## Background
A packaging contractor installs and maintains labelling stations in its customers' dispatch halls. It needs a print-and-apply label applicator for pallets: a machine that prints an address label and presses it on the side of a waiting load. The contractor's own technicians set up and repair the machines.

## Goals
- Print A5 labels (148 x 210 mm) and apply them upright.
- Reach load faces 0.2 to 1.0 m in front of the machine.
- Accept loads standing up to 4 degrees askew in plan.
- Label one pallet every 12 seconds at full reach.
- Let one person adjust the label's height over at least 400 mm, around a middle of about 1.25 m.
- Keep the print readable for a year in outdoor storage.
- Let the operator change label rolls without tools.

## Constraints
- Label stock: backing web 154 mm wide, 76 mm cores, rolls up to 250 mm across.
- When parked: at most 0.9 m wide, 1.1 m deep and 2.3 m high. Mass at most 160 kg.
- The machine may never push on a load or a person with more than 150 N.
- Opening the cover over the rolls, or pressing an emergency stop, must cut all drives. Restarting needs a deliberate act.
- Supply: 230 V mains, 150 W for the electrics, and the hall's compressed air at 5 to 7 bar.
- Dry, dusty indoor halls; the machine is bolted to the floor.
- Volume: 60 a year. This is a mid-priced product: cost matters, but a stopped dispatch line costs the customer more.
- The maker is a sheet-metal and machine shop. Its deburring tumbler takes pieces up to 300 mm long, and its grinders take metal only.

The designer's answer:

## A metre of reach from a metre of floor

Two requirements pull against each other: 1.0 m of reach, and 1.1 m of depth when parked. The pad must wait behind the machine's front edge to receive its label, so the stroke is at least 1.05 m. The label weighs a few grams. The real loads are the 150 N push at full reach and the machine's own weight.

A single cylinder is about 0.18 m longer than its stroke, so it would be 1.23 m long before the pad is added. That is too deep. A swinging arm folds away, but it sweeps through space where people walk. I choose a telescopic air cylinder with strokes of 370, 415 and 405 mm, 1,190 in all. Two stages would also fit, at about 0.77 m. I take three because no tube is then much over half a metre long, and I pay for it with another set of seals. The closed cylinder is 548 mm long.

The cylinder only pushes and pulls. A bought four-member ball rail, 770 long with 1,200 travel, carries the weight and keeps the pad upright. An energy chain brings two hoses and a sensor lead to the rail's inner member.

## Keeping the push small

Pressure and bore set the force, so no program has to. The two tubes go out on 0.6 bar. On the 50 mm bore that gives 0.06 x 1,963 = 118 N, less about 14 N of seal drag: 104 N. The rod has a 20 mm bore and would be feeble at 0.6 bar, so it gets 3.2 bar through its own hollow centre: 101 N, less 5 N of drag. The second piston is solid and keeps that pressure away from the tubes. A pressure switch ahead of the exhaust throttle senses that the pad has stopped, and turns the arm back.

A regulator can fail, so each has a relief valve behind it. With the tubes on 0.8 bar, that valve could open only at about 0.9, which gives 162 N. On 0.6 bar it can open at 0.7: 137 N even without drag. A restrictor ahead of the tubes' regulator lets the valve keep up. In the rod, the hall's 7 bar would give 215 N. So a second relief valve sits in the main regulator's gauge port; it opens at 3.5 bar and passes the full flow at 3.85. Without drag, that is 121 N from the rod and 146 N on the return stroke.

The tubes are hard-anodised aluminium, ground outside. The first runs at 44.9 mm in a standard 45 mm bush. Rubber rings take the stroke ends.

Rail and pad lie beside the rod's axis and bend the rod's front end. The thread relief there has a section modulus of 42 mm³, against 168 mm³ for the full 12 mm rod. So the full diameter goes 10 mm into a bonded socket in the rod block, behind the thread.

The pad turns 5 degrees each way on a vertical pin. Two light springs centre it roughly; at home, two rubber-headed screws meet the arm bed and square it to the peel edge. Its 35 suction cups are 8 mm across. At the 5 kPa that the bleed hole is meant to allow, they hold with 35 x 50 x 0.005 = 9 N, and a polyester film lets the label slide into place.

## From roll to pad

A year outdoors rules out heat-sensitive paper, so I print by thermal transfer with a six-inch head. Two springs press it on the platen with 60 N, directly behind the dot line. The label leaves a sharp peel bar upward, 1 mm from the pad, and air jets blow it on.

The web is pulled from behind the peel edge by a 44 mm rubber roller. I estimate the head's drag at 60 x 0.3 = 18 N, or 0.4 N m at the roller. The liner and ribbon clutches, slipping at 0.4 and 0.2 N m, add about 0.35 N m each through their belts. That makes 1.1 N m. A 1.9 N m stepper through 20:60 teeth gives 5.7 N m at standstill, or about 5.4 after the belt's losses, and I count on 2.8 N m at speed. The rest covers brake, peeling and bearings. At 390 degrees a second the web runs at 150 mm/s, so a label takes 1.4 s.

The take-ups must never fall behind. Even when empty, both wind about 1.3 times as fast as the web, and felt clutches slip the difference. A sprung dancer works a band brake on the label roll, so that the roll neither jerks nor overruns; a full 250 mm roll has to prove it.

Everything stands on one 600 x 470 x 10 mm plate. In aluminium it weighs 7.4 kg; steel would be 22 kg. A 250 mm roll clears the guard's rear wall by 27 mm. The operator opens two latches, one thumb screw, the head's hook and the nip's eccentric knob, all by hand.

## Hanging it beside a column

The width allows a column beside the printer, with the control box above. The column is a 110 x 4 mm steel tube. At the arm's highest setting, 150 N bends it by 150 x 1,509³ / (3 x 210,000 x 3.18 million) = 0.26 mm. With the machine's 610 N hanging 0.3 m aside, its stress is about (226 + 183) / 57.8 = 7 N/mm² against a yield of 235, and its faces give the carriage a broad track. Four M12 anchors, 420 mm apart, hold the base. One is pulled with at most (226 + 183) / 0.84 = 490 N, and must be chosen for the hall's floor.

The height changes only when the loads change, so a motor isn't worth its cost, and a counterweight would need a brake. A Tr14 x 3 screw has a lead angle of 4.4 degrees against a friction angle of about 8.5, so it holds itself. The price is 133 turns for 400 mm. The thread needs 610 x 0.00625 x tan 12.9° = 0.9 N m; even four times that, for carriage, glides and washer, suits one hand. The screw hangs from a bracket just above the carriage's highest place, which puts its spanner square 1.65 m up; at the column's top it would be 2.02 m up, and a short person would need a step. The column stands too near for a full sweep, so a ratchet spanner turns it. The carriage slides on 16 adjustable glides in two rows 400 mm apart. The machine's 610 N act about 410 mm from the screw that carries them. That is about 250 N m, or 625 N on each row; one glide is rated for 100 kg.

## Sixty a year

No piece repays a mould. Most plates and covers are laser-cut, and folded where needed; shafts, spindles and the cylinder's round parts are turned from bar or drawn tube. The control box's two plastic frames are printed in PA12. Long covers and plates don't fit the tumbler: the stainless ones are brushed, the others dressed by hand. The shop can't grind rubber, so the roller covers start as oversize tube and are turned true. Bearings, rail, seals, valves and the print head are bought, which, seals apart, also suits repair in the field.

The spindles are built on the bench as cartridges, then rollers, head and belts go on the plate. The cylinder is built from the rod outward and leak-tested before the arm goes on. The labeller hangs by two shoulder screws in keyholes while it is bolted to the carriage. The drive cover is in three pieces: the middle strip keeps the cables, and the others come off past the column. Freeing the bonded rod block needs heat, which makes a seal change a workshop job. To keep a line running, the contractor must stock a spare cylinder; that is still to be agreed.

Stop button and coded guard switch open a safety relay that cuts motor, head and valves. It closes only by a reset button, and air returns only after a start key.

## What the brief gets

- **Label:** met, but the first 17 mm of each label stay blank; the pad is 150 x 212 mm.
- **Reach:** met, about 1.14 m beyond the frontmost latch and screw heads; a face at 0.2 m lies 0.25 m into the stroke. The rail's sag at full reach is to be tested.
- **Askew loads:** met, 5 degrees against 4. A load that leans back has only the foam to adapt to it.
- **Cycle:** about 8 s at full reach from calculated speeds; to be tested.
- **Height:** met, 1.01 to 1.51 m, by one person who stands on the floor.
- **Print life:** to be tested with the chosen ribbon and stock.
- **Roll size and change:** met; no tools. The brake is to be tested with a full roll.
- **Size:** met, about 0.8 x 0.96 x 2.02 m, within 0.9 x 1.1 x 2.3.
- **Mass:** my budget is 125 kg, and the pieces add up to nearer 138; within 160 either way, to be weighed.
- **150 N:** met in steady push: 104 N in normal running, or 118 N without the drag that I estimate, and at most 146 N if a regulator fails. For that, the tubes' relief valve must stay under 0.74 bar at the flow that the restrictor passes, which has to be worked out. The push must be measured, also with each regulator wide open. The moving arm's impact comes on top for a moment and is to be tested: on each machine the throttles are closed until the measured impact stays under 150 N too, for which the cycle has about 4 s to spare. Arm, pressure switch, valves and ejector must be tested at these low pressures; while the second tube runs out, the switch sees only about 1.9 bar, and it turns the arm back at 1.2.
- **Stop circuit:** provided; to be tested.
- **Dust:** to be tested; the rail is exposed while the arm is out. Without a filter, the control box's fan would carry dust to the boards, so it blows inward through a filter mat; the cooling is to be tested with it.
- **Supply:** 230 V. Head, panel, valves and fan take about 97 W, which leaves 53 W for the boards, relay, sensors, the power supply's losses and a web drive that delivers 19 W. To be tested. Air pressure: met, 5 bar or more for the 3.2 in use.
- **Cost:** not costed; prices and shop times for 60 a year are needed before release.

The weakest point is a near load. If the pad stops within the rod's first 405 mm, I expect it to press with about 70 N for some 1.8 s, because the front chambers must vent before the switch reacts. Closing the exhaust throttle to soften the impact makes that time longer.

design.py (build123d, millimetres) builds the pieces and their assembly, and ends with product, the parts list, where each made piece names the folder of its shop programs. Its other words: bodies: what moves as one, the first standing still; joins: how the copies of a body hold; joints: a tree, each at 0 in the pose drawn; after: joints that move first; holds_by: the pair that keeps a setting, or hand, or load; stops: copies that meet at the end of a range; loops: pins that close a linkage; couples: gears, screws, belts and cables; springs: their two ends; cables: drawn only; order: each copy with the way it comes from, and how far; show: about six seconds of the product at work; stands: false if it is held, hung or bolted down; mounted: what a wall, door or bench holds; comes_out: pulls right out; limp: a chain's hinge; slings: cloth or cord fast to two bodies; bends: pressed aside as the other moves; yearly: how many are made in a year; spec: the ratings, loads, sizes and flows of such a product; drives: what moves each axis; tools: tool points with their payload. Part 1 of 6:

FILE: design.py
"""Print-and-apply pallet labeller: thermal-transfer printer, three-stage telescopic air arm and control box on a column."""

import math
from contextlib import contextmanager

from build123d import *

# Frame: x from the main plate toward the guard, y along the arm toward the rear, z up.

X, Y, Z = Vector(1, 0, 0), Vector(0, 1, 0), Vector(0, 0, 1)


def polar(radius, angle, centre=(0, 0)):
    return centre[0] + radius * math.cos(math.radians(angle)), centre[1] + radius * math.sin(math.radians(angle))


def bearing_to(a, b):
    """The direction from a to b, in degrees."""
    return math.degrees(math.atan2(b[1] - a[1], b[0] - a[0]))


def corners(a, b, centre=(0, 0)):
    return [(centre[0] + i * a, centre[1] + k * b) for i in (-1, 1) for k in (-1, 1)]


# ---- Threads and standard parts
PIPE = 9.73  # G1/8, ISO 228
PITCH = {3: 0.5, 4: 0.7, 5: 0.8, 6: 1, 8: 1.25, 10: 1.5, PIPE: 0.907}
CORE = {3: 2.5, 4: 3.3, 5: 4.2, 6: 5, 8: 6.8, 10: 8.5, PIPE: 8.8}
CLEAR = {3: 3.4, 4: 4.5, 5: 5.5, 6: 6.6, 8: 9, 10: 11, 12: 13.5}
HEX = {3: 5.5, 4: 7, 5: 8, 6: 10, 8: 13, 10: 16}
NUT_H = {3: 2.4, 4: 3.2, 5: 4.7, 6: 5.2, 8: 6.8, 10: 8.4}
LARGE_WASHER = (6.4, 18, 1.6)  # ISO 7093 M6
BEARINGS = {"688": (8, 10.6, 16, 5), "6900": (10, 13.8, 22, 6), "6001": (12, 17.1, 28, 8)}  # bore, inner ring, outside, width
SEATS = {size: outside - 0.01 for size, (_, _, outside, _) in BEARINGS.items()}  # M7
TIGHT, SLIP = 0.01, -0.01  # a shaft in a bearing: k5 where it turns, g6 where it stands or must come out
SEAT_PLAY = 0.03  # a dowel or spigot in the hole that locates it
DOWEL_HOLE, DOWEL_SLIP = ({d: d + play for d in (3, 4, 5, 6)} for play in (-0.02, SEAT_PLAY))
RIVET_NUT_HOLE, RIVET_NUT_HEAD = 11, (16, 1.5)  # M8
EARTH_LUG_T, EARTH_LUG_L = 1.8, 16
PUSH_IN = {4: (10, 16.7), 6: (12, 19)}  # fittings M5 by their tube: across flats, height
ELBOWS, ELBOW_D, ELBOW_REACH = {5: (4, 8, 13), PIPE: (6, 13, 14)}, 12.8, 21  # 6 mm elbows by their thread: its length, across flats, height of the hose
PILOT = 2.3  # for a tapping screw of 2.9
GLUE_GAP = 0.1

# ---- Column and height screw, about the column's axis on the floor
COLUMN_AT = (-225, 429)
COLUMN_W, COLUMN_WALL, COLUMN_R, COLUMN_TOP = 110, 4, 8, 2020
COLUMN_SEAM, COLUMN_CAP_HOLES = (3, 0.2), [(-41, 2002), (41, 2002)]
BASE_W, BASE_T, ANCHOR_PITCH = 500, 12, 420  # M12 floor anchors
BASE_DRAINS = corners(42, 42)  # inside the column
GUSSET_L, WELD_T = 150, 8  # gussets
SCREW_X, SCREW_D, SCREW_LEAD, SCREW_FOOT = -110, 14, 3, 800  # Tr14 x 3, ISO 2904
BRACKET_TOP, BRACKET_H, BRACKET_W, BRACKET_REACH, BRACKET_T = 1620, 72, 90, 82, 4  # just above the raised carriage, so that the spanner is used from the floor
BRACKET_BOLTS = corners(20, 14, (0, -42))
SCREW_END, SCREW_BORE, THRUST_WASHER, SCREW_COLLAR = 10, 10.3, (10.5, 24, 2), (24, 16)
BRACKET_X = -COLUMN_W / 2 - RIVET_NUT_HEAD[1]
LIFT = (-400, 100)

# ---- Carriage, about the column's axis
GLIDE, GLIDE_FOOT = 13, (25, 12, 25)  # between column and carriage; a glide's diameter, height and stud
CHEEK_OUTLINE = [(-160, 1230, 6), (-84, 1230, 6), (-84, 960, 6), (84, 960, 6), (84, 1285, 6), (100, 1285, 6), (115, 1312, 6), (217, 1312), (217, 1389), (117, 1389, 6), (85, 1447, 6), (12, 1447, 6), (-30, 1422, 6), (-80, 1422, 6), (-160, 1330, 6)]
CHEEK_WINDOW, GLIDE_Z, GLIDE_AT, WEB_H = (-52, 52, 1030, 1225), (990, 1390), (-28, 28), 60
FLANGE_W, FLANGE_Z = 170, (1309, 1396)
HANG_Z, HANG_SHIFT, HANG_SCREW = 1372, 12, (8, 10, 6, 11)  # the labeller hangs in two keyholes while it is bolted
SHELF_X, SHELF_Z = (-150, -80), 1240
NUT_FLANGE, NUT_BODY, NUT_BOLTS = (44, 8), (22, 25), [polar(17, 45 + 90 * k) for k in range(4)]

# ---- Printer: places are (rearward, upward) from the main plate's lower front corner; depths are x
PLATE_Z, PLATE_L, PLATE_H, PLATE_T = 830, 600, 470, 10
PLATE_TOP = PLATE_Z + PLATE_H
WEB_X, WEB_W, WEB_T = 47, 154, 0.2
PLATEN, PLATEN_D, PLATEN_CORE, PLATEN_X = (22, 450), 22, 14, (34, 214)
DRIVE, DRIVE_D, DRIVE_CORE, DRIVE_X = (42, 189), 44, 25, (26, 214)
FLANGE_D, FLANGE_L, FLANGE_SPIGOT, FLANGE_BOLTS = 42, 12, 18, [polar(16.5, 30 + 120 * k) for k in range(3)]
ROLLER_D, ROLLER_BORE, ROLLER_X, ROLLER_SINK, ROLLER_SHAFT, ROLLER_FOOT = 32, 20, (33, 213), 2, 10, 13
NIP_ANGLE, NIP_THROW, NIP_SQUEEZE, NIP_PAST, NIP_SWING = 78, 1.5, 0.3, 15, 180  # the eccentric shuts past centre with about 150 N, and opens 2.6
NIP_PIVOT, NIP_TURN = polar((DRIVE_D + ROLLER_D) / 2 - NIP_SQUEEZE + NIP_THROW, NIP_ANGLE, DRIVE), NIP_ANGLE + 180 + NIP_PAST
NIP, NIP_STOP = polar(NIP_THROW, NIP_TURN, NIP_PIVOT), polar(7.5, 180, NIP_PIVOT)
NIP_PIN, NIP_STOP_PIN, NIP_PLAY, NIP_KNOB, NIP_LUG, NIP_SCREW_Z = 5, 3, 0.2, (20, 11.5), 3.5, 7.5
END_FLOAT, SEAT_DEEP = 0.6, 3  # of platen and drive roller; of the spigots that locate head and side bar
ENTRY, UPPER_GUIDE, LOWER_GUIDE, GUIDE_TIP = (46, 358), (245, 260), (383, 60), 243
COLLAR_D, COLLAR_L, COLLAR_SCREW = 30, 8.5, 5.5
DANCER, DANCER_L, DANCER_ANGLE, DANCER_SWING, DANCER_D, DANCER_X = (560, 129), 106, 246, 30, 46, (6, 14)
DANCER_ROLLER = polar(DANCER_L, DANCER_ANGLE, DANCER)
SUPPLY, REWIND, RIBBON_UP, RIBBON_SUPPLY = (448, 244), (174, 128), (224, 371), (335, 390)
SPINDLES = [SUPPLY, REWIND, RIBBON_UP, RIBBON_SUPPLY, DANCER]
ROLL_D, ROLL_CORE, LINER_D, REWIND_D, RIBBON_CORE, RIBBON_DS = 167, 76, 90, 66, 25.4, (36, 56)  # 3 inch and 1 inch cores
LABEL_MANDREL_D, RIBBON_MANDREL_D, RIBBON_FLANGE = 75, 25, (36, 2)
LEAF_T, LEAF_W, LEAF_SPAN, LEAF_RISE, LEAF_FOOT, LEAF_FLOOR, LEAF_X = 0.5, 7.5, 44, 2.1, 5, 9.7, (120, 185)  # the leaves that grip a ribbon core
LEAF_GROOVE = (8, LEAF_X[0] - LEAF_SPAN - 2 * LEAF_FOOT - 1, LEAF_X[1] + LEAF_FOOT)  # width, from, to
RIBBON_BARS, RIBBON_BAR_D, RIBBON_BAR_L = [(221, 304), (160, 404)], 16, 215
BLADE_R, BLADE_W, BLADE_T, BLADE_ANGLE, BLADE_BOLTS, DISC_T, ROLL_FLANGE_D = 120, 88, 3, 252, [(0, -22), (0, 22)], 4, 150
CLAMP_D, CLAMP_TRAVEL, CLIP_D, CLIP_L, CLIP_R, CLIP_GROOVE = (102, 68), 2, 3, 185, 9, (4, 1)
CLIP_HALF = (REWIND_D + CLIP_D) / 2 - CLIP_GROOVE[1] - 0.2  # its legs press into their grooves
SIDE_X = (220, 232)
SIDE_OUTLINE = [(0.5, 470, 1), (0.5, 459, 2), (10, 455, 4), (10, 172, 4), (60, 172, 12), (64, 232, 14), (50, 256, 10), (50, 338, 10), (66, 358, 14), (50, 378, 10), (50, 470, 2)]
CROSS_BAR, CROSS_BAR_SIZE, CROSS_BAR_PITCH = (25, 230), (8, 20), 10
TIE_ROD, TIE_ROD_D = (18, 422), 8
WEB_GUIDE, WEB_GUIDE_T, WEB_GUIDE_PLAY = (14, 20, 9), 6, 0.5  # width, reach and boss of the fingers at the web's edges
BLOCK_T, BLOCK_Y, BLOCK_H, BLOCK_BOLTS, BLOCK_DOWELS = 20, (0.5, 40), (437, 470), [(17, 447), (32, 447)], [(35, 463), (25, 441)]
PEEL_SECTION = [(11, 461.6), (31.5, 461.6), (32, 469.4), (13, 467.6), (11, 466)]  # the label leaves it upright, 1 from the pad
PEEL_BOLTS = [(17, 464.8), (24.5, 465.2)]
AIR_BAR, AIR_BAR_D, AIR_BAR_WALL, AIR_BAR_X, AIR_JETS, AIR_FEED_X = (6, 464), 8, 1, (13, 226), [WEB_X + 17 + 20 * k for k in range(7)], 8
AIR_JET_ANGLE = 50
GAP_SENSOR, GAP_BOLTS = (31.5, 408), (-5.5, 5.5)
BLOCK_SENSOR, BLOCK_SENSOR_BOLTS, HEAD_SENSOR, RIBBON_SENSOR = (8, 20, 35), (-6.5, 6.5), (45.5, 450), polar(35, 270, RIBBON_SUPPLY)
SENSOR_WAY, HEAD_WAY, MOTOR_WAY, KEY_WAY = (16, 392), (96, 410), (108, 289), (321, 450)  # cable ways through the main plate

# Print head frame, about its pivot
HEAD_PIVOT, HEAD_SHAFT_D, HEAD_SHAFT_FOOT, HEAD_RANGE = (82, 369), 16, 26, (-22, 0.4)  # it is pushed past its place to let the hook drop
HEAD_CHEEK_X, HEAD_CHEEK_T = (28, 220), 6
HEAD_OUTLINE = [(-9, -26, 13), (38, 24, 8), (62, 94, 8), (-31.3, 94, 2), (-31.3, 54, 6), (-16, 14, 10)]
HEAD_WINDOW = [(2, 14, 4), (24, 36, 4), (28, 52, 4), (-16, 52, 4)]
HEAD_BARS, HEAD_BAR_D = [(29, 27), (50, 86)], 10
THERMAL_HEAD, THERMAL_X = (-48.6, -38.6, 63, 91), (36, 214)  # front, back, lower and upper edge
CARRIER, CARRIER_BOLT, CARRIER_DOWELS = (-30, -20, 61, 89), (-25, 75), [(-25, 67), (-25, 83)]
DOWEL_SLOT = 0.6  # between the centres of the slot's ends: the lower dowel locates a cheek, the upper one only clocks it
HEAD_SPRING_X, HEAD_SPRING, HEAD_SPRING_H, HEAD_POCKET = (80, 168), (9, 1.1, 12.6), PLATEN[1] - HEAD_PIVOT[1], 4  # outside, wire, fitted length: 30 N each, right behind the dot line
HOOK_PIVOT, HOOK_L, HOOK_X, HOOK_T, HOOK_LIFT, HOOK_KNOB = (14, 63), 66, 233, 3, 20, (14, -10)
HOOK_BORE, HOOK_SPACER_D, HOOK_PLAY = 6.05, 10, 0.4  # end play on the shoulder screw
HOOK_PIN, HOOK_STOP = 5, polar(28, 180 - HOOK_LIFT - math.degrees(math.asin((5 + 2.5) / 28)), HOOK_PIVOT)
HOOK_REST = (HOOK_PIVOT[0] - 37, HOOK_PIVOT[1] - 5 - HOOK_PIN / 2)  # keeps its nose in line with the latch pin while the head is open
HOOK_SPRING, HOOK_EYE = (5, 0.5, 28), (-26, -2.5)
HOOK_SPRING_ENDS = [(HOOK_PIVOT[0] + HOOK_EYE[0], HOOK_PIVOT[1] - 5 - down, HOOK_X + HOOK_T / 2) for down in (HOOK_SPRING[2], 0)]
HOOK_ANCHOR = polar(2, 270, HOOK_SPRING_ENDS[0])
LATCH_PIN = (HEAD_PIVOT[0] + HOOK_PIVOT[0] - HOOK_L, HEAD_PIVOT[1] + HOOK_PIVOT[1] - 2)

# Drive side
MOTOR_W, MOTOR_L, MOTOR_PITCH, MOTOR_PILOT, MOTOR_SHAFT = 56.4, 76, 47.14, 38.1, (8, 21)  # NEMA 23
BELT_PITCH, BELT_W, BELT_X, PULLEY_TEETH = 3, 9, -17.35, (20, 60)  # HTD 3M, 324 long
BELT_CENTRES, MOTOR_ANGLE, MOTOR_SEAT = 100.17, 86.5, 39.5  # the motor shifts on its M4 screws to set the belt
MOTOR = polar(BELT_CENTRES, MOTOR_ANGLE, DRIVE)
PULLEY_FACE, PULLEY_RIM, PULLEY_HUB = 10.3, 1.2, 7.5
HOUSING_SPIGOT, HOUSING_FLANGE, HOUSING_BODY, HOUSING_LIP, HOUSING_BOLTS = (34, 3), (58, 6), (38, 35), 24, [polar(24, 90 + 120 * k) for k in range(3)]
SPINDLE_D, SPINDLE_COLLAR, SPINDLE_TAIL, SPINDLE_FLAT = 12, 16, 10, 1
BEARING_X, SPIGOT_RELIEF = (-7, -42), 0.3  # outer faces of a spindle's two bearings; room under the spigot, so that a housing seats on its flange alone
MANDREL_X, MANDREL_SCREW_X, TAIL_THREAD_X = (43, 230), 195, (-67, -96)
CLUTCH_X, CLUTCH_D, CLUTCH_T, FELT_BORE, CLUTCH_PULLEY_W, GROOVE_AT = -46, 34, 2, 23, 14, 4
TAIL_FLAT, DRIVE_FLAT = (TAIL_THREAD_X[1], CLUTCH_X + 1), (-64, BELT_X - 4)
MANDREL_FLAT, DANCER_FLAT = (MANDREL_SCREW_X - 10, MANDREL_X[1] - 0.5), (DANCER_X[0], DANCER_X[1] - 0.5)
CLUTCH_SPRING, RIBBON_SPRING, LONG_SPACER = (16, 1.6, 14), (16, 1.4, 14), 19  # 34 and 19 N
CLUTCH_SEAT, VANE = BEARINGS["6900"][3] + 0.2, (78, 14)
CORD_D, CORD_RIM, CLUTCH_PULLEY_D, DRIVER_DS, DRIVER_X = 4, 1, 34, (30, 60), (-38, DRIVE_FLAT[0])  # diameters at the cord's middle
DRUM_D, DRUM_L, DRUM_HUB, DRUM_SCREW, LEVER_L, LEVER_T, LEVER_W, LEVER_ANGLE, LEVER_SPRING_AT = 60, 24, 3, 16, 100, 5, 16, 120, 60
BRAKE_ARM, BRAKE_TURN, BRAKE_LUG = 40, 110, (11, 2)
BRAKE_X, BRAKE_EYE = CLUTCH_X - LEVER_T - CORD_D / 2 - 0.5, polar(BRAKE_ARM, LEVER_ANGLE + BRAKE_TURN, DANCER)
PILLAR_D, PILLAR_L, SPRING_PILLAR_L = 10, 95.5, 58
DANCER_SPRING, DANCER_SPRING_X, ANCHOR_L, ANCHOR_NECK = (12, 1.2, 90), -63, 20, 3
SPRING_EYE = polar(LEVER_SPRING_AT, LEVER_ANGLE, DANCER)
SPRING_PILLAR = polar(DANCER_SPRING[2] + PILLAR_D / 2 + 2, LEVER_ANGLE + 90, SPRING_EYE)
LEVER_SIDE = math.degrees(math.asin((LEVER_W + PILLAR_D) / 2 / LEVER_L))
BRAKE_PILLAR, STOP_PILLAR = (polar(LEVER_L, LEVER_ANGLE + turn, DANCER) for turn in (LEVER_SIDE, -DANCER_SWING - LEVER_SIDE))
PILLARS = [(28, 66), (62, 428), (205, 60), (245, 100), (245, 410), (310, 60), (570, 440), STOP_PILLAR]
EARTH_STUD = (28, 137)
INTERFACE, INTERFACE_SIZE, BOARD_T, BOARD_EDGE, STANDOFF_L = (335, 225), (100, 100), 1.6, 4, 8

# Covers
COVER_Y, COVER_H, COVER_T, COVER_R = (5, 595), (38, 464), 1.5, 3
STRAP_Y, COVER_SEAM = (226, 284), 0.5  # the cover is in three, so that it comes off past the column
COVER_GLANDS, COVER_GROMMET = [(245, 240 - 35 * k) for k in range(3)], (266, -60)
GROMMET_D = 20
TOP_X, TOP_Y, TOP_T, TOP_BOLTS = (-10, 252), (95, 602), 6, (150, 200, 310, 430, 520, 580)
GUARD_X, GUARD_T, GUARD_Z, GUARD_R = 252, 4, (836, 1298), 4
GUARD_RAIL, GUARD_RAIL_Z, GUARD_RAIL_BOLTS, GUARD_SLOT, GUARD_DOWEL = (262, 22, 20), 828, (43, 224), (241, 12), (7, 10)
GUARD_SLOT_W = GUARD_T + 0.5
GUARD_PIN, GUARD_PIN_L, GUARD_PIN_POINT = 4, 18, 3
HORN_YS, HORN_T, HORN_BOLTS, HORN_DROP, HORN_H, HORN_SLOT = (215, 585), 6, (228, 240), 16, 8, (12, 10)  # the guard hangs on two horns
HANDLE_YS, HANDLE_Z, HANDLE_PITCH, HANDLE_REACH = (57, 543), 1065, 114, 38
LATCH_Z, LATCH_PIVOT, LATCH_BOLTS, KEEPER_BOLTS = 1167, (64, 10), (34, 50), (-11, 11)
PANEL_X, PANEL_Y, PANEL_H, PANEL_T, PANEL_BOLTS = (222, 251), (246, 424), 40, 2, [(232, 300), (232, 410)]
STOP_BUTTON, STOP_BEZEL, KEYS = (266, 1278), 26, [(328 + 23 * k, 1273) for k in range(4)]
SWITCH_AT, SWITCH_BOLTS, SWITCH_SIZE, MAGNET_T, MAGNET_Z = (226, 520), (-11, 11), (22, 36, 14), 8, 1291

# ---- Arm
AXIS_X, AXIS_Z = 140, 1409
POST_YS, POST_W, POST_T, POST_Z, POST_STEP = (110, 250, 392, 466), 35, 25, (1252, 1478), (1432, 2)
POST_PLATE_BOLTS, POST_FLANGE_BOLTS, POST_BEAM_BOLTS, POST_VALVE_BOLTS = (1262, 1285), (1320, 1352), (1385, 1420), (1445, 1468)
LEDGE_PIN, LEDGE_DEEP, STRIP_BOLTS = 6, 12, [(140, 1402), (350, 1402)]
BEAM_W, BEAM_H, BEAM_WALL, BEAM_Y, STRIP_T = 40, 80, 4, (80, 940), 6
BED_Z, BED_T, BED_LIP, BED_BOLTS, BED_WAY, BED_WAY_D = 1370, 3, 16, (110, 320, 560, 900), (192, 312), 32
FOOT_X, FOOT_Y, FOOT_T, FOOT_TOP_X = (28, 216), (160, 210, 246), 4, 196
FOOT_BOLTS, FOOT_TOP_BOLTS, FOOT_HOLES, STUDS = [(85, 174), (186, 174)], [(101, 232), (186, 232)], [(128, 1333), (166, 1333)], [(207, 189), (207, 402)]
HOOD_X, HOOD_Y, HOOD_Z, HOOD_T, HOOD_LEFT_Z = (23.5, 225), (70, 945), (1366, 1484), 1.5, 1434
THROTTLE_YS, HOOD_BOLTS, HOOD_BOLT_Z, HOOD_WAY = (140, 581), (140, 385, 640, 895), (1378, 1441), (318, 342, 1420, 1464)
HOOD_LEFT_BOLTS, GUIDE_BOLTS, GUIDE_Y, GUIDE_W, GUIDE_T = (170, 560, 900), (150, 375, 800), (100, 930), 20, 10
BUMPER_D, BUMPER_X = 18, (165, 219)
HOME_SENSOR_Y, REACH_SENSOR_Y, BEAM_SENSOR_BOLTS = 880, 105, (37, 53)  # the chain bracket stands at the first at home, and comes to the second 775 further out

# Telescopic ball rail: back's x, back's thickness, lips' reach, height, front end when out
RAIL_L = 770
RAILS = [(65, 4, 12, 78, 80), (70, 2.5, 14, 66, -312), (73.5, 2.5, 14.5, 44, -692), (94, -4, -15, 28, -1052)]
RAIL_BOLTS, TIP_BOLTS, TAIL_BOLTS = (170, 430, 700), (-1040, -1018), (-324, -298)
RAIL_X = RAILS[3][0]

# Telescopic cylinder
HEAD_Y, CYL_W, CYL_HEAD_L, CYL_CAP_L, CYL_CHAMFER, CYL_TIE, CYL_SEAT = 120, 78, 44, 27, 7, 29, 8
CYL_FEET, HEAD_FOOT_AT, HEAD_PORT_AT, CAP_PORT_AT, CAP_FOOT_AT, CONTACT_AT = (-18, 18), 13, THROTTLE_YS[0] - HEAD_Y, 15, 17, (-17, 30)
BARREL_D, BARREL_BORE, BARREL_RING_AT, BUSH_D, BUSH_L, SLEEVE_BORE = 56, 50, 4.5, 50, 10, 46
BARREL_SEAT, AIR_HOLE, LEAD_IN = BARREL_D + 0.1, 3, (2, 0.7)  # 20 degrees, ISO 3601-2
STROKES = (370, 415, 405)
PISTON_L, BUFFER_T, THREAD_L, SPIGOT_L, GLAND_L, LAND_L, RUN = 16, 4, 10, 7, 8, 8, 0.1
LINER_PLAY, AIR_SLOT, LAND_SEAL_AT, PIN_HOLE = 0.3, (4, 2), GLAND_L + THREAD_L + 5, (3, 4)
# tube outside and bore, its fine thread, liner outside and bore, length overall, gland's spigot, what runs in the gland
STAGES = [(45, 40, 42, 38, 35, 525, 39, 30), (30, 25, 27, 23, 20, 488, 12, 12)]
TUBE_GROUND = (STAGES[0][0] - RUN, STAGES[1][0])  # the first tube runs in a standard bush, the second in a guide band
# by the bore that a piston runs in: outside and bore of its two buffers; its seal's groove floor and width
BUFFERS, PISTON_SEALS = {50: (48.5, 44), 35: (33.5, 29), 20: (18.5, 13)}, {50: (42, 3.2), 35: (27, 3.2), 20: (14, 2.4)}
LIP_SEALS, LIP_SEAL_W, LIP_BITE, BAND_T, BAND_W, GROOVE_PLAY = {45: BUSH_D, 30: 36, 12: 18}, 4, 0.15, 1.5, 4, 0.2  # by what runs in it: a lip seal's outside
PISTON_SEAL_AT, PISTON_BAND_AT, GLAND_BAND_AT, GLAND_SEAL_AT = 7.2, 12.4, 11.2, 17  # middles; a gland's two stay on the tube when it is home
STAGE_Y = (HEAD_Y - STROKES[0], HEAD_Y - STROKES[0] - STROKES[1])  # front faces when out
CAP_Y = HEAD_Y + STAGES[0][5] + BUFFER_T - CYL_SEAT
ROD_D, ROD_BORE, ROD_THREAD, ROD_THREAD_L, ROD_RELIEF, ROD_FLATS, ROD_SLOT, ROD_BLOCK_Y = 12, 4, 10, 13, (7.7, 3), (10, 12, 20), (4, 1.2), -1082
ROD_SOCKET, ROD_SOCKET_L = ROD_D + SEAT_PLAY, 10  # the rod's full diameter is bonded into the block
ROD_SHOULDER_Y = ROD_BLOCK_Y - ROD_SOCKET_L
ROD_L = STAGE_Y[1] + GLAND_L + THREAD_L + STAGES[1][6] - ROD_SHOULDER_Y
HOSE_X, THROTTLE_BOLTS, THROTTLE_POST = AXIS_X + CYL_W / 2 + ELBOWS[PIPE][2], [(-10, -9), (-10, 9)], 30

# Pad
PAD_X, PAD_Y, PAD_W, PAD_H, PAD_LAYERS, LABEL = 124, -1157, 150, 212, (0.5, 4, 10, 6), (148, 210)  # film, face, foam, plate; A5, ISO 216
PAD_BACK = PAD_Y + sum(PAD_LAYERS)
PAD_COLUMNS, PAD_ROWS, PAD_CHANNEL, PAD_PORT = (-62, -39, 0, 39, 62), (-92, -64, -36, 0, 36, 64, 92), (6, 2), (-39, 14)
PAD_CUP, PAD_HOLE, PAD_BLEED, PAD_BLEED_AT = 8, 1, 4.2, (39, 50)
PAD_CROSS = (PAD_ROWS[2], PAD_ROWS[4])
CLEVIS_W, CLEVIS_H, CLEVIS_T, CLEVIS_EAR, CLEVIS_BOLTS, HINGE_AT, HINGE_PIN = 60, 44, 6, (20, 24), corners(22, 17), 16, 6
ROD_BLOCK_W, ROD_BLOCK_H, ROD_BLOCK_GAP, ROD_BLOCK_BOLTS, ROD_PORT_Y, PAD_TILT = 56, 24, 2.5, (-1099, -1089), -1112, 5
HINGE_BORE, CLEVIS_GAP = HINGE_PIN + 0.05, ROD_BLOCK_H + 0.2
PAD_SPRING, PAD_SPRING_X, PAD_POCKET = (8, 1, 12.5), 19, 10
PAD_STOP, PAD_STOPS = (4, 25, 10, 7), [(side * 26, 42.5) for side in (-1, 1)]  # thread and its length, rubber head and its height
PAD_STOP_REACH = BEAM_Y[0] - PAD_BACK - sum(STROKES)
STRAP_T, SENSOR_X, SENSOR_Y, SENSOR_Z, SENSOR_SIZE, SENSOR_BOLTS = 2, 101, (-1049, -1009), 1456, (20, 12), [(105, -1041), (105, -1017)]
SIGHT_D, SIGHT_AT = 9, (SENSOR_X - PAD_X, AXIS_Z - SENSOR_Z - SENSOR_SIZE[1] / 2)  # the label sensor looks through the pad

# Energy chain
CHAIN_X, CHAIN_W, CHAIN_H, CHAIN_PITCH, CHAIN_LINKS, CHAIN_END_Y = 195, 24, 18, 20, (10, 6, 33), -285
CHAIN_PLAY = 0.5  # degrees that the pins' clearance adds to each link's swing
CHAIN_R = CHAIN_PITCH / 2 / math.sin(math.pi / 2 / CHAIN_LINKS[1])
CHAIN_Z = BED_Z + CHAIN_H / 2 + CHAIN_R
CHAIN_TOP = CHAIN_Z + CHAIN_R + CHAIN_H / 2
CHAIN_BEND_Y = CHAIN_END_Y - CHAIN_LINKS[0] * CHAIN_PITCH
CHAIN_FIXED_Y = CHAIN_BEND_Y + CHAIN_LINKS[2] * CHAIN_PITCH
CHAIN_BOLTS, CHAIN_BRACKET_W, CHAIN_BRACKET_T, CHAIN_WALL, CHAIN_PIN = (14, 26), 46, 3, 3, 6

# Valve box
VALVE_Y, VALVE_Z, VALVE_T, VALVE_CHAMFER, VALVE_SLOTS = (213, 418), (1398, 1526), 1.5, 24, (238, 305, 342)
VALVE_PILLARS, VALVE_OUTLETS, VALVE_SPARES = [(283, 1466), (362, 1488)], [(-18, 1509), (-18, 1477)], [(-91, 1462), (-91, 1472)]
MANIFOLD_AT, MANIFOLD_BOLTS, EJECTOR_AT, EJECTOR_BOLTS, REGULATOR_AT = (322, 1428), (-42, 42), (300, 1484), (-24, 24), (-62, 1455)
VALVE_PITCH = 18
RELIEF_PORT, RELIEF_PITCH, REGULATOR_DEEP = 13.16, 1.337, 40  # G1/4, ISO 228

# ---- Control box, about its middle: x toward its front, y toward the column
BOX_AT, BOX_TILT, BOX_D, BOX_W, BOX_H, BOX_R = (-217, 235, 1783), 5, 270, 150, 254, 10
BEZEL_T, FRAME_T, SHELL_T, SPINE_W, SPINE_T, SPINE_BOLTS = 16, 10, 1, 90, 10, 33
SHELL_L, SHELL_X = BOX_D - BEZEL_T - FRAME_T, (FRAME_T - BEZEL_T) / 2
SHELL_BOLTS = corners(102, 111) + [(-115, -25), (115, -25)]
LOUVRE, LOUVRES = (58, 12, 5), [(x, z) for x in (-73, 0, 73) for z in (82, 99)]
RECESS_W, SWITCH_BAY, SCREEN_BAY, GRILLE_BAY = 120, (79, 112, 6), (-12, 74, 13), (-112, -20, 3)  # from, to, depth
MAINS_SWITCH, RESET_BUTTON, SCREEN_Z, SCREEN_BOLTS = (-44, 96), (47, 96), 31, corners(63.5, 34, (0, 31))
HANGER_X, HANGER_W, HANGER_T, HANGER_BOLTS = (-80, 105), 80, 4, corners(80, 28, (12, 0))
ARM_TUBE, ARM_TUBE_X, ARM_TUBE_Y, BRACE_X, BRACE_Y, BRACE_H = (25, 2.5), -10, -83, 12, -22, 28
ROOT_X, ROOT_W, ROOT_Z, ROOT_BOLTS = 4, 86, (1858, 1944), corners(30, 12, (0, 1882))
ROOT_Y = COLUMN_AT[1] - COLUMN_W / 2 - RIVET_NUT_HEAD[1] - WELD_T - BOX_AT[1]
CARD_X, CARD_T, CARD_BOLTS = (-95, 90), 3, (-70, 65)
SUPPLY_AT, SUPPLY_SIZE, SUPPLY_BOLTS = (-44, 30), (97, 159, 30), corners(38.5, 58.5)
DRIVER_AT, DRIVER_SIZE, DRIVER_BOLTS = (50, 54), (75, 118, 34), [(0, -56), (0, 56)]
RELAY_AT, RELAY_SIZE, RELAY_BOLTS = (-46, -92), (92, 22.5, 90), [(-30, 0), (30, 0)]
CONTROLLER_AT, CONTROLLER_SIZE = (48, -62), (80, 104)
REAR_T, FAN_AT, FAN_W, FAN_PITCH = 1.5, (0, 70), 60, 50
FAN_FILTER = (64, 8, 3)  # width, height, and what the fan's screws clamp
BOX_GLANDS, INLET_AT, DATA_AT, BOX_EARTH, PLUG_L = [(-36, 5), (-36, -90)], (-24, -43), (24, -5), (24, -60), 42
INLET_BOLTS, PLUG_UP, SHELL_EARTH = [(-20, 0), (20, 0)], 5, (0, 20, SHELL_T - BOX_H / 2)
EARTH_STUDS = [(44, -32 - 18 * k) for k in range(4)]  # one wire each: inlet, power supply and the two shells


# ======== Features that many pieces share; each works on the BuildPart that is open

def outline(points, plane=Plane.XY):
    """A polygon; a third number rounds that corner."""
    with BuildSketch(plane) as sketch:
        area = sum(a[0] * b[1] - b[0] * a[1] for a, b in zip(points, points[1:] + points[:1]))
        Polygon(*[p[:2] for p in (points if area > 0 else points[::-1])], align=None)
        for p in points:
            if len(p) > 2 and p[2]:
                fillet(sketch.vertices().sort_by_distance((p[0], p[1], 0))[0], p[2])
    return sketch.sketch


def oblong(x0, x1, y0, y1, radius=0):
    return [(x0, y0, radius), (x1, y0, radius), (x1, y1, radius), (x0, y1, radius)]


def prism(points, start, end, axis="z", mode=Mode.ADD):
    """An outline drawn across an axis (z: x y, x: y z, y: x z) and extruded along it."""
    plane, way = {"z": (Plane.XY.offset(start), Z), "x": (Plane.YZ.offset(start), X), "y": (Plane.XZ.offset(-start), Y)}[axis]
    extrude(outline(points, plane), amount=end - start, dir=way, mode=mode)


def folded(path, thickness, radius):
    """The section of a bent sheet whose outer face follows path, with the metal on its left."""
    outer, inner = [], []
    for k, p in enumerate(path):
        before, after = [math.radians(bearing_to(path[i], path[i + 1])) for i in (max(k - 1, 0), min(k, len(path) - 2))]
        turn = (after - before + math.pi) % math.tau - math.pi
        radii = (0, 0) if abs(turn) < 1e-9 else (radius + thickness, radius) if turn > 0 else (radius, radius + thickness)
        outer.append((*p, radii[0]))
        inner.append((*polar(thickness / math.cos(turn / 2), math.degrees(before + turn / 2) + 90, p), radii[1]))
    return outer + inner[::-1]


def block(x0, x1, y0, y1, z0, z1, mode=Mode.ADD):
    with Locations(((x0 + x1) / 2, (y0 + y1) / 2, (z0 + z1) / 2)):
        Box(abs(x1 - x0), abs(y1 - y0), abs(z1 - z0), mode=mode)


def boss(d, points, way, length, mode=Mode.ADD):
    with Locations(*[Plane(origin=p, z_dir=way).location for p in points]):
        Cylinder(d / 2, length, align=(Align.CENTER, Align.CENTER, Align.MIN), mode=mode)


def drill(d, points, way, depth):
    boss(d, points, way, depth, Mode.SUBTRACT)


def tap(d, points, way, depth):
    """A blind thread, with its core hole three pitches deeper."""
    drill(d, points, way, depth)
    drill(CORE[d], points, way, depth + 3 * PITCH[d])


def countersink(d, points, way, depth):
    """A clearance hole for an ISO 10642 head."""
    drill(CLEAR[d], points, way, depth)
    with Locations(*[Plane(origin=p, z_dir=way).location for p in points]):
        Cone(1.12 * d, d / 2, 0.62 * d, align=(Align.CENTER, Align.CENTER, Align.MIN), mode=Mode.SUBTRACT)


def lead_in(d, points, way, size):
    """A chamfer at the mouth of a hole."""
    with Locations(*[Plane(origin=p, z_dir=way).location for p in points]):
        Cone(d / 2 + size, d / 2, size, align=(Align.CENTER, Align.CENTER, Align.MIN), mode=Mode.SUBTRACT)


def turned(steps, mode=Mode.ADD):
    """A body of revolution about z from (diameter, z) round its section; a third number breaks that corner."""
    points = []
    for k, (d, z, *edge) in enumerate(steps):
        near = [steps[k - 1], steps[(k + 1) % len(steps)]]
        points += [polar(edge[0], bearing_to((d / 2, z), (n[0] / 2, n[1])), (d / 2, z)) for n in near] if edge else [(d / 2, z)]
    revolve(outline(points, Plane.XZ), Axis.Z, mode=mode)


def ring(outside, bore, z0, z1, mode=Mode.ADD):
    turned([(bore, z0), (outside, z0), (outside, z1), (bore, z1)], mode)


def groove(floor, mouth, width, z):
    ring(max(floor, mouth), min(floor, mouth), z - width / 2, z + width / 2, Mode.SUBTRACT)


def seal_groove(floor, mouth, cord, z):
    groove(floor, mouth, 1.3 * cord, z)


def hexagon(across, z0, z1, mode=Mode.ADD):
    prism([polar(across / math.sqrt(3), 60 * k) for k in range(6)], z0, z1, mode=mode)


def level(points, z=0):
    return [(*p, z) for p in points]


def shifted(points, by):
    return [(p[0] + by[0], p[1] + by[1], *p[2:]) for p in points]


def link(length, width, end_width=None):
    """The outline of a lever from the origin along x, with round ends."""
    a, b = width / 2, (end_width or width) / 2
    return [(-a, -a, 0.9 * a), (a, -a), (2 * a, -b), (length + b, -b, 0.9 * b), (length + b, b, 0.9 * b), (2 * a, b), (a, a), (-a, a, 0.9 * a)] if a != b else oblong(-a, length + a, -a, a, 0.9 * a)


def flatted_hole(d, thickness):
    """A hole for a shaft with a flat toward +y."""
    with BuildSketch() as hole:
        Circle(d / 2 + 0.1)
        with Locations((0, d - SPINDLE_FLAT + 0.1)):
            Rectangle(2 * d, d, mode=Mode.SUBTRACT)
    extrude(hole.sketch, amount=thickness, mode=Mode.SUBTRACT)


def wrap(wheels, side, closed=False):
    """Lines and arcs round wheels (centre, radius; negative for clockwise), side to the right of them."""
    wheels = [(c, r + side) for c, r in wheels]
    runs = []
    for (a, ra), (b, rb) in zip(wheels, wheels[1:] + (wheels[:1] if closed else [])):
        normal = bearing_to(a, b) - 90 - math.degrees(math.asin((rb - ra) / math.dist(a, b)))
        runs.append((polar(ra, normal, a), polar(rb, normal, b), normal))
    edges = []
    for k, (start, end, normal) in enumerate(runs):
        edges.append(Edge.make_line(start, end))
        if closed or k + 1 < len(runs):
            (centre, r), (after, _, next_normal) = wheels[(k + 1) % len(wheels)], runs[(k + 1) % len(runs)]
            sweep = (next_normal - normal) % 360 if r > 0 else -((normal - next_normal) % 360)
            edges.append(Edge.make_three_point_arc(end, polar(r, normal + sweep / 2, centre), after))
    return edges


def band(wheels, thickness):
    """The section of a strip that runs over wheels; the radii are those of its middle."""
    right, left = wrap(wheels, thickness / 2), wrap(wheels, -thickness / 2)
    return Face(Wire([*right, *left, Edge.make_line(right[0] @ 0, left[0] @ 0), Edge.make_line(right[-1] @ 1, left[-1] @ 1)]))


def board_holes(size):
    return corners(size[0] / 2 - BOARD_EDGE, size[1] / 2 - BOARD_EDGE)


# ======== Standard parts

def make_cap_screw(d, length):
    with BuildPart() as screw:
        head = {3: 5.5, 4: 7, 5: 8.5, 6: 10, 8: 13}[d]
        turned([(0, -length), (d, -length, 0.1 * d), (d, 0), (head, 0), (head, d, 0.1 * d), (0, d)])
        hexagon({3: 2.5, 4: 3, 5: 4, 6: 5, 8: 6}[d], 0.45 * d, d, Mode.SUBTRACT)
    return screw.part


def make_button_screw(d, length):
    with BuildPart() as screw:
        head, high = {3: 5.7, 4: 7.6, 5: 9.5, 6: 10.5}[d], 0.55 * d
        turned([(0, -length), (d, -length, 0.1 * d), (d, 0), (head, 0), (head, 0.15 * high), (0.9 * head, 0.45 * high), (0.7 * head, 0.8 * high), (0.48 * head, high), (0, high)])
        hexagon({3: 2, 4: 2.5, 5: 3, 6: 4}[d], 0.35 * high, high, Mode.SUBTRACT)
    return screw.part


def make_countersunk_screw(d, length):
    with BuildPart() as screw:
        turned([(0, -length), (d, -length, 0.1 * d), (d, -0.62 * d), (2.24 * d, 0), (0, 0)])
        hexagon({3: 2, 4: 2.5, 5: 3, 6: 4}[d], -0.4 * d, 0, Mode.SUBTRACT)
    return screw.part


def make_hex_bolt(d, length):
    with BuildPart() as bolt:
        turned([(0, -length), (d, -length, 0.1 * d), (d, 0), (0, 0)])
        hexagon(HEX[d], 0, {5: 3.5, 6: 4, 8: 5.3}[d])
    return bolt.part


def make_set_screw(d, length):
    with BuildPart() as screw:
        turned([(0, -length), (d, -length, 0.12 * d), (d, 0), (0, 0)])
        hexagon(d / 2, -min(d / 2, length / 2), 0, Mode.SUBTRACT)
    return screw.part


def make_tapping_screw(d, length):
    with BuildPart() as screw:
        turned([(0, -length), (0.2 * d, -length), (d, 0.8 * d - length), (d, 0), (1.9 * d, 0), (1.9 * d, 0.48 * d), (1.25 * d, 0.83 * d), (0, 0.83 * d)])
        block(-1.4, 1.4, -0.3, 0.3, 1.2, d, Mode.SUBTRACT)
        block(-0.3, 0.3, -1.4, 1.4, 1.2, d, Mode.SUBTRACT)
    return screw.part


def make_shoulder_screw(d, length, thread, thread_l):
    head, high = {5: (9, 4), 6: (10, 4.5), 8: (13, 5.5)}[d]
    with BuildPart() as screw:
        turned([(0, -length - thread_l), (thread, -length - thread_l, 0.4), (thread, -length), (d, -length), (d, 0), (head, 0), (head, high, 0.4), (0, high)])
        hexagon(d / 2, 0.3 * d, d, Mode.SUBTRACT)
    return screw.part


def make_threaded_rod(d, length):
    with BuildPart() as rod:
        turned([(0, -length), (d, -length, 0.1 * d), (d, 0, 0.1 * d), (0, 0)])
    return rod.part


def make_dowel(d, length):
    with BuildPart() as pin:
        turned([(0, 0), (d, 0, 0.08 * d), (d, length, 0.08 * d), (0, length)])
    return pin.part


def make_nut(d, locking=False):
    with BuildPart() as nut:
        hexagon(HEX[d], 0, NUT_H[d])
        if locking:
            top = NUT_H[d] + max(1.6, 0.3 * d)
            turned([(0, NUT_H[d]), (0.94 * HEX[d], NUT_H[d]), (0.94 * HEX[d], top, 0.11 * d), (0, top)])
        Hole(d / 2)
    return nut.part


def make_washer(bore, outside, thickness):
    with BuildPart() as washer:
        ring(outside, bore, 0, thickness)
    return washer.part


def make_bearing_ring(name, outer):
    bore, between, outside, width = BEARINGS[name]
    shield = outside - 0.3 * (outside - bore)
    with BuildPart() as race:
        if outer:
            turned([(between + 0.2, 0.3), (shield, 0.3), (shield, 0), (outside, 0, 0.3), (outside, width, 0.3), (shield, width), (shield, width - 0.3), (between + 0.2, width - 0.3)])
        else:
            turned([(bore, 0, 0.3), (between, 0), (between, width), (bore, width, 0.3)])
    return race.part


def make_o_ring(bore, cord):
    with BuildPart() as seal:
        Torus((bore + cord) / 2, cord / 2)
    return seal.part


def make_lip_seal(rod):
    """A U-cup as fitted, about its middle; its lips point to +z."""
    outside, half = LIP_SEALS[rod], LIP_SEAL_W / 2
    with BuildPart() as seal:
        turned([(rod + 0.4, -half), (outside, -half), (outside + 2 * LIP_BITE, half - 0.5), (outside - 1.2, half), (outside - 1.8, 0), (rod + 1.8, 0), (rod + 1.2, half), (rod - 2 * LIP_BITE, half - 0.5)])
    return seal.part


def make_piston_seal(bore):
    """As fitted, about its middle; its waist is its spring, so it drags little."""
    floor, half = PISTON_SEALS[bore][0], PISTON_SEALS[bore][1] / 2
    side = [(floor - 2 * LIP_BITE, half), (floor + 1.5, half), ((floor + bore) / 2, half / 2), (bore - 1, half), (bore + 2 * LIP_BITE, half / 2)]
    with BuildPart() as seal:
        turned([(d, -z) for d, z in side] + side[::-1])
    return seal.part


def make_guide_band(inside):
    """About its middle; its slit is left out"""
    with BuildPart() as strip:
        ring(inside + 2 * BAND_T, inside, -BAND_W / 2, BAND_W / 2)
    return strip.part


def make_rivet_nut():
    """As sold; setting folds its neck behind the wall"""
    head, thick = RIVET_NUT_HEAD
    with BuildPart() as nut:
        turned([(8, -19), (RIVET_NUT_HOLE, -19, 0.4), (RIVET_NUT_HOLE, 0), (head, 0), (head, thick), (9, thick), (9, -11), (8, -11)])
    return nut.part


def make_clinch_stud(d, length):
    return make_dowel(d, length)


def make_thumb_screw(d, length, head, high):
    with BuildPart() as screw:
        turned([(0, -length), (d, -length, 0.5), (d, 0), (head, 0, 0.6), (head, high, 0.6), (0, high)])
    return screw.part


def make_standoff(length):
    with BuildPart() as standoff:
        hexagon(HEX[3], 0, length)
        boss(3, [(0, 0, 0)], -Z, 6)
        drill(3, [(0, 0, length)], -Z, 6)
    return standoff.part


def make_gland():
    with BuildPart() as gland:
        turned([(0, -8), (16, -8), (16, 0), (15.2, 3.5), (15.2, 5.5), (21.2, 5.5), (21.2, 19), (20, 22), (15.2, 25), (0, 25)])
        hexagon(19, 0, 3.5)
        Hole(5)
    return gland.part


def make_gland_nut():
    with BuildPart() as nut:
        hexagon(22, 0, 5)
        Hole(8)
    return nut.part


def make_grommet(hole=GROMMET_D, wall=COVER_T):
    with BuildPart() as grommet:
        turned([(hole - 5, -3), (hole - 1, -3), (hole + 2.5, 0), (hole, 0), (hole, wall), (hole + 5, wall), (hole + 5, wall + 2, 1), (hole - 5, wall + 2)])
    return grommet.part


def make_earth_lug():
    with BuildPart() as lug:
        ring(10, 5.3, 0, EARTH_LUG_T)
        block(4, 8, -2, 2, 0, EARTH_LUG_T)
        boss(4.5, [(7, 0, 2.25)], X, EARTH_LUG_L - 7)
    return lug.part


def make_spring_anchor():
    with BuildPart() as pin:
        turned([(0, 0), (4, 0, 0.3), (4, ANCHOR_L, 0.3), (0, ANCHOR_L)])
        seal_groove(2.4, 5, 2, ANCHOR_NECK)
    return pin.part


def make_guard_pin():
    with BuildPart() as pin:
        turned([(0, 0), (GUARD_PIN, 0, 0.3), (GUARD_PIN, GUARD_PIN_L - GUARD_PIN_POINT), (1, GUARD_PIN_L), (0, GUARD_PIN_L)])
    return pin.part


def make_tube_plug():
    outside, wall = ARM_TUBE
    with BuildPart() as plug:
        turned([(0, -3), (outside, -3, 1), (outside, 0), (outside - 2 * wall + 0.5, 0), (outside - 2 * wall + 0.5, 11, 1), (0, 11)])
    return plug.part


def make_push_fitting(tube):
    across, length = PUSH_IN[tube]
    with BuildPart() as fitting:
        turned([(2.5, -4), (5, -4), (5, 0), (across - 0.2, 0), (across - 0.2, length - 2.5), (tube + 4, length - 2.5), (tube + 4, length), (2.5, length)])
        hexagon(across, 0, 4)
        Hole(1.25)
        drill(tube, [(0, 0, length)], -Z, length - 2)
    return fitting.part


def make_elbow(thread):
    """The hose leaves along +x."""
    length, across, high = ELBOWS[thread]
    with BuildPart() as elbow:
        turned([(0, -length), (thread, -length), (thread, 0), (across - 0.2, 0), (across - 0.2, 4), (ELBOW_D - 0.4, 4), (ELBOW_D - 0.4, high + ELBOW_D / 2, 2), (0, high + ELBOW_D / 2)])
        hexagon(across, 0, 4)
        boss(ELBOW_D - 1, [(0, 0, high)], X, ELBOW_REACH)
        drill(thread / 2, [(0, 0, -length)], Z, length + high + 2)
        drill(6, [(ELBOW_REACH, 0, high)], -X, ELBOW_REACH)
    return elbow.part


def make_throttle():
    """An elbow with the needle of its exhaust throttle on top."""
    with BuildPart() as throttle:
        add(make_elbow(PIPE))
        boss(7, [(0, 0, ELBOWS[PIPE][2] + ELBOW_D / 2)], Z, 6)
    return throttle.part


def make_rod_elbow():
    """An elbow with the slotted needle of its supply throttle sunk in its top"""
    top = ELBOWS[5][2] + ELBOW_D / 2
    with BuildPart() as elbow:
        add(make_elbow(5))
        ring(6, 5, top - 1.5, top, Mode.SUBTRACT)
        block(-2.7, 2.7, -0.4, 0.4, top - 1, top, Mode.SUBTRACT)
    return elbow.part


def make_line_throttle():
    """In the product's directions, about the middle of its bore; the needle points to the arm cover."""
    under = BED_Z + THROTTLE_POST - AXIS_Z
    with BuildPart() as throttle:
        block(-14, 7, -14, 14, under, 6)
        boss(11, [(0, -ELBOW_REACH, 0)], Y, 2 * ELBOW_REACH)
        boss(7, [(7, 0, 0)], X, 6)
        drill(6, [(0, -ELBOW_REACH, 0)], Y, 2 * ELBOW_REACH)
        drill(3.2, level(THROTTLE_BOLTS, 6), -Z, 6 - under)
    return throttle.part


def make_contact_switch():
    with BuildPart() as switch:
        turned([(0, -4), (5, -4), (5, 0), (11.8, 0), (11.8, 5), (14, 5), (14, 24, 1), (0, 24)])
        hexagon(12, 0, 5)
        drill(2, [(0, 0, -4)], Z, 8)
    return switch.part


def coil_spring(outside, wire, length):
    with BuildPart() as spring:
        ring(outside, outside - 2 * wire, 0, length)
    return spring.part


def bare_board(size):
    with BuildPart() as board:
        prism(oblong(-size[0] / 2, size[0] / 2, -size[1] / 2, size[1] / 2), 0, BOARD_T)
        drill(3.2, level(board_holes(size)), Z, BOARD_T)
    return board.part

# ======== Stand and carriage

def make_base_plate():
    """Four M12 anchors hold it to the floor"""
    with BuildPart() as plate:
        prism(oblong(-BASE_W / 2, BASE_W / 2, -BASE_W / 2, BASE_W / 2, 20), 0, BASE_T)
        drill(CLEAR[12], level(corners(ANCHOR_PITCH / 2, ANCHOR_PITCH / 2)), Z, BASE_T)
        drill(40, [(0, 0, 0)], Z, BASE_T)  # drains the zinc bath
        drill(CLEAR[6], level(BASE_DRAINS), Z, BASE_T)  # drain the tube's corners, and take the screws that hold the plate on the router
    return plate.part


def make_base_gusset():
    with BuildPart() as gusset:
        prism([(12, 0), (GUSSET_L, 0), (GUSSET_L, 15), (15, GUSSET_L), (0, GUSSET_L), (0, 12)], 0, WELD_T)
    return gusset.part


LIFT_STOPS = [z + travel + side * (WEB_H + HEX[8]) / 2 for z, travel, side in zip(GLIDE_Z, LIFT, (-1, 1))]


def make_column():
    half = COLUMN_W / 2
    with BuildPart() as column:
        prism(oblong(-half, half, -half, half, COLUMN_R), BASE_T, COLUMN_TOP)
        prism(oblong(COLUMN_WALL - half, half - COLUMN_WALL, COLUMN_WALL - half, half - COLUMN_WALL, COLUMN_R - COLUMN_WALL), BASE_T, COLUMN_TOP, mode=Mode.SUBTRACT)
        block(half, half + COLUMN_SEAM[1], -COLUMN_SEAM[0] / 2, COLUMN_SEAM[0] / 2, BASE_T + GUSSET_L, COLUMN_TOP)  # the tube's scarfed weld seam, dressed flush under the gusset
        drill(CLEAR[4], [(x, -half, z) for x, z in COLUMN_CAP_HOLES], Y, COLUMN_WALL)
        drill(RIVET_NUT_HOLE, [(-half, y, BRACKET_TOP + z) for y, z in BRACKET_BOLTS] + [(-half, 0, z) for z in LIFT_STOPS], X, COLUMN_WALL)
        drill(RIVET_NUT_HOLE, [(ROOT_X + x, -half, z) for x, z in ROOT_BOLTS], Y, COLUMN_WALL)
        drill(11, [(half + COLUMN_SEAM[1], 0, COLUMN_TOP - 90)], -X, COLUMN_WALL + COLUMN_SEAM[1])  # hangs it in the zinc bath
    return column.part


def make_screw_bracket():
    """Its back lies on the column's rivet nuts at x = 0, and the top of its shelf at z = 0."""
    half, t = BRACKET_W / 2, BRACKET_T
    with BuildPart() as bracket:
        prism(folded([(-BRACKET_REACH, -half), (0, -half), (0, half), (-BRACKET_REACH, half)], t, t), -BRACKET_H, -t)
        drill(CLEAR[8], [(0, y, z) for y, z in BRACKET_BOLTS], -X, t)
    return bracket.part


def make_screw_shelf():
    half, t = BRACKET_W / 2, BRACKET_T
    with BuildPart() as shelf:
        prism([(-BRACKET_REACH, -half), (0, -half, 2 * t), (0, half, 2 * t), (-BRACKET_REACH, half)], -t, 0)
        drill(SCREW_BORE, [(SCREW_X - BRACKET_X, 0, 0)], -Z, t)
    return shelf.part


def make_lead_screw():
    """As sold with a machined end; z = 0 is the bracket's top."""
    with BuildPart() as screw:
        turned([(0, SCREW_FOOT - BRACKET_TOP), (SCREW_D, SCREW_FOOT - BRACKET_TOP, 1.5), (SCREW_D, -BRACKET_T - 0.5), (SCREW_END, -BRACKET_T - 0.5), (SCREW_END, 22, 0.8), (0, 22)])
        block(-3.5, 3.5, -3.5, 3.5, 21, 30)  # square for the spanner
        drill(4, [(0, -SCREW_END, THRUST_WASHER[2] + SCREW_COLLAR[1] / 2)], Y, 2 * SCREW_END)
    return screw.part


def make_lead_nut():
    with BuildPart() as nut:
        turned([(SCREW_D, -NUT_FLANGE[1]), (NUT_FLANGE[0], -NUT_FLANGE[1]), (NUT_FLANGE[0], 0), (NUT_BODY[0], 0), (NUT_BODY[0], NUT_BODY[1], 1), (SCREW_D, NUT_BODY[1])])
        drill(CLEAR[5], level(NUT_BOLTS), -Z, NUT_FLANGE[1])
    return nut.part


def make_screw_collar():
    """Hangs the screw on a plain washer, whose friction adds to the thread's and keeps the height."""
    d, length = SCREW_COLLAR
    with BuildPart() as collar:
        turned([(SCREW_END + 0.05, 0, 0.3), (d, 0, 0.4), (d, length, 1), (SCREW_END + 0.05, length)])
        drill(DOWEL_HOLE[4], [(0, -d, length / 2)], Y, 2 * d)
    return collar.part


def make_carriage_cheek():
    """z = 0 of the product lies on its x axis."""
    with BuildPart() as cheek:
        prism(CHEEK_OUTLINE, 0, WELD_T)
        prism(oblong(*CHEEK_WINDOW, 20), 0, WELD_T, mode=Mode.SUBTRACT)
        drill(8, [(x, z, 0) for x in GLIDE_AT for z in GLIDE_Z], Z, WELD_T)
    return cheek.part


def make_carriage_web():
    with BuildPart() as web:
        prism(oblong(-COLUMN_W / 2 - GLIDE, COLUMN_W / 2 + GLIDE, -WEB_H / 2, WEB_H / 2), 0, WELD_T)
        drill(8, [(y, 0, 0) for y in GLIDE_AT], Z, WELD_T)
    return web.part


def make_carriage_flange():
    with BuildPart() as flange:
        prism(oblong(-FLANGE_W / 2, FLANGE_W / 2, *FLANGE_Z, 4), 0, WELD_T)
        drill(8, [(y - COLUMN_AT[1], z, 0) for y in POST_YS[2:] for z in POST_FLANGE_BOLTS], Z, WELD_T)
        with BuildSketch(), Locations(*[(y - COLUMN_AT[1] + HANG_SHIFT / 2, HANG_Z) for y in POST_YS[2:]]):  # keyholes
            SlotCenterToCenter(HANG_SHIFT, HANG_SCREW[0] + 0.5)
            with Locations((HANG_SHIFT / 2, 0)):
                Circle(7.5)
        extrude(amount=WELD_T, mode=Mode.SUBTRACT)
    return flange.part


def make_nut_shelf():
    with BuildPart() as shelf:
        prism(oblong(SHELF_X[0] - SCREW_X, SHELF_X[1] - SCREW_X, -COLUMN_W / 2 - GLIDE, COLUMN_W / 2 + GLIDE), 0, WELD_T)
        drill(NUT_BODY[0] + 1, [(0, 0, 0)], Z, WELD_T)
        drill(5, level(NUT_BOLTS), Z, WELD_T)
    return shelf.part


def make_glide():
    """Its sole is z = 0; it is screwed out until it bears on the column, and locked."""
    d, high, stud = GLIDE_FOOT
    with BuildPart() as glide:
        turned([(0, 0), (d, 0, 0.6), (d, 4, 1), (18, 4), (16, high / 2), (8, high / 2), (8, high + stud, 0.8), (0, high + stud)])
        hexagon(14, high / 2, high)
    return glide.part


# ======== Control box

def make_box_arm_plate():
    with BuildPart() as plate:
        prism(oblong(-ROOT_W / 2, ROOT_W / 2, *ROOT_Z, 5), 0, WELD_T)
        drill(CLEAR[8], level(ROOT_BOLTS), Z, WELD_T)
    return plate.part


def make_box_arm_tube():
    with BuildPart() as tube:
        ring(ARM_TUBE[0], ARM_TUBE[0] - 2 * ARM_TUBE[1], 0, ROOT_Y - ARM_TUBE_Y)
    return tube.part


def make_box_arm_brace():
    with BuildPart() as brace:
        prism([(BRACE_Y, 0), (ROOT_Y, 0), (ROOT_Y, BRACE_H), (BRACE_Y + 16, BRACE_H, 8)], 0, HANGER_T)
    return brace.part


def make_box_hanger():
    with BuildPart() as hanger:
        prism(oblong(*HANGER_X, -HANGER_W / 2, HANGER_W / 2, 6), 0, HANGER_T)
        drill(CLEAR[6], level(HANGER_BOLTS), Z, HANGER_T)
    return hanger.part


def make_box_spine():
    """The top and the bottom of the box between the two shells; its outer face is z = 0."""
    with BuildPart() as spine:
        block(-SHELL_L / 2, SHELL_L / 2, -SPINE_W / 2, SPINE_W / 2, -SPINE_T, 0)
        drill(6, level(shifted(HANGER_BOLTS, (-SHELL_X, 0))), -Z, SPINE_T)
        for side in (-1, 1):
            tap(3, [(side * SHELL_L / 2, y, -SPINE_T / 2) for y in (-SPINE_BOLTS, SPINE_BOLTS)], -side * X, 12)
            tap(3, [(x - SHELL_X, side * SPINE_W / 2, -SPINE_T / 2) for x in CARD_BOLTS], -side * Y, 8)
    return spine.part


def louvre_hood(x, z, sink):
    """A louvre's outside, or with sink its underside; it is open downward."""
    length, width, high = LOUVRE
    foot, lip = z + width / 2, z - width / 2
    base = [Vector(x + i * length / 2, sink, k) for i, k in ((-1, lip), (1, lip), (1, foot), (-1, foot))]
    ridge = [Vector(x + i * (length / 2 - high), sink - high, lip) for i in (-1, 1)]
    faces = [base, [base[0], base[1], ridge[1], ridge[0]], [base[1], base[2], ridge[1]], [base[2], base[3], ridge[0], ridge[1]], [base[3], base[0], ridge[0]]]
    return Solid(Shell([Face(Wire.make_polygon(f)) for f in faces])).fix()


def plain_shell():
    """Its outer face is y = 0."""
    reach = (BOX_W - SPINE_W) / 2 - 0.2
    with BuildPart() as shell:
        prism(folded([(reach, BOX_H / 2), (0, BOX_H / 2), (0, -BOX_H / 2), (reach, -BOX_H / 2)], SHELL_T, BOX_R - SHELL_T), 0.2 - SHELL_L / 2, SHELL_L / 2 - 0.2, "x")
        drill(CLEAR[3], [(x, 0, z) for x, z in SHELL_BOLTS], Y, SHELL_T)
        drill(5, [SHELL_EARTH], -Z, SHELL_T)
    return shell.part


def make_box_shell():
    with BuildPart() as shell:
        add(plain_shell())
        add([louvre_hood(x, z, 0) for x, z in LOUVRES])
        add([louvre_hood(x, z, SHELL_T) for x, z in LOUVRES], mode=Mode.SUBTRACT)
    return shell.part


def end_frame(thickness):
    """An end of the box, from z = 0 outward, x across and y up, with the lugs that the shells are screwed to."""
    wide, high, inside = BOX_W / 2, BOX_H / 2, BOX_W / 2 - SHELL_T - 0.1
    with BuildPart() as frame:
        prism(oblong(-wide, wide, -high, high, BOX_R), 0, thickness)
        fillet(frame.edges().group_by(Axis.Z)[-1], 2)
        for side in (-1, 1):
            block(side * inside, side * (inside - 3), BOX_R - high, high - BOX_R, -10, 0)
            for x, y in [p for p in SHELL_BOLTS if p[0] > 0]:
                block(side * inside, side * (inside - 10), y - 4.5, y + 4.5, x - SHELL_L / 2 - 5, 0)
                drill(PILOT, [(side * inside, y, x - SHELL_L / 2)], -side * X, 10)
        drill(CLEAR[3], level(corners(SPINE_BOLTS, high - SPINE_T / 2)), Z, thickness)
    return frame.part
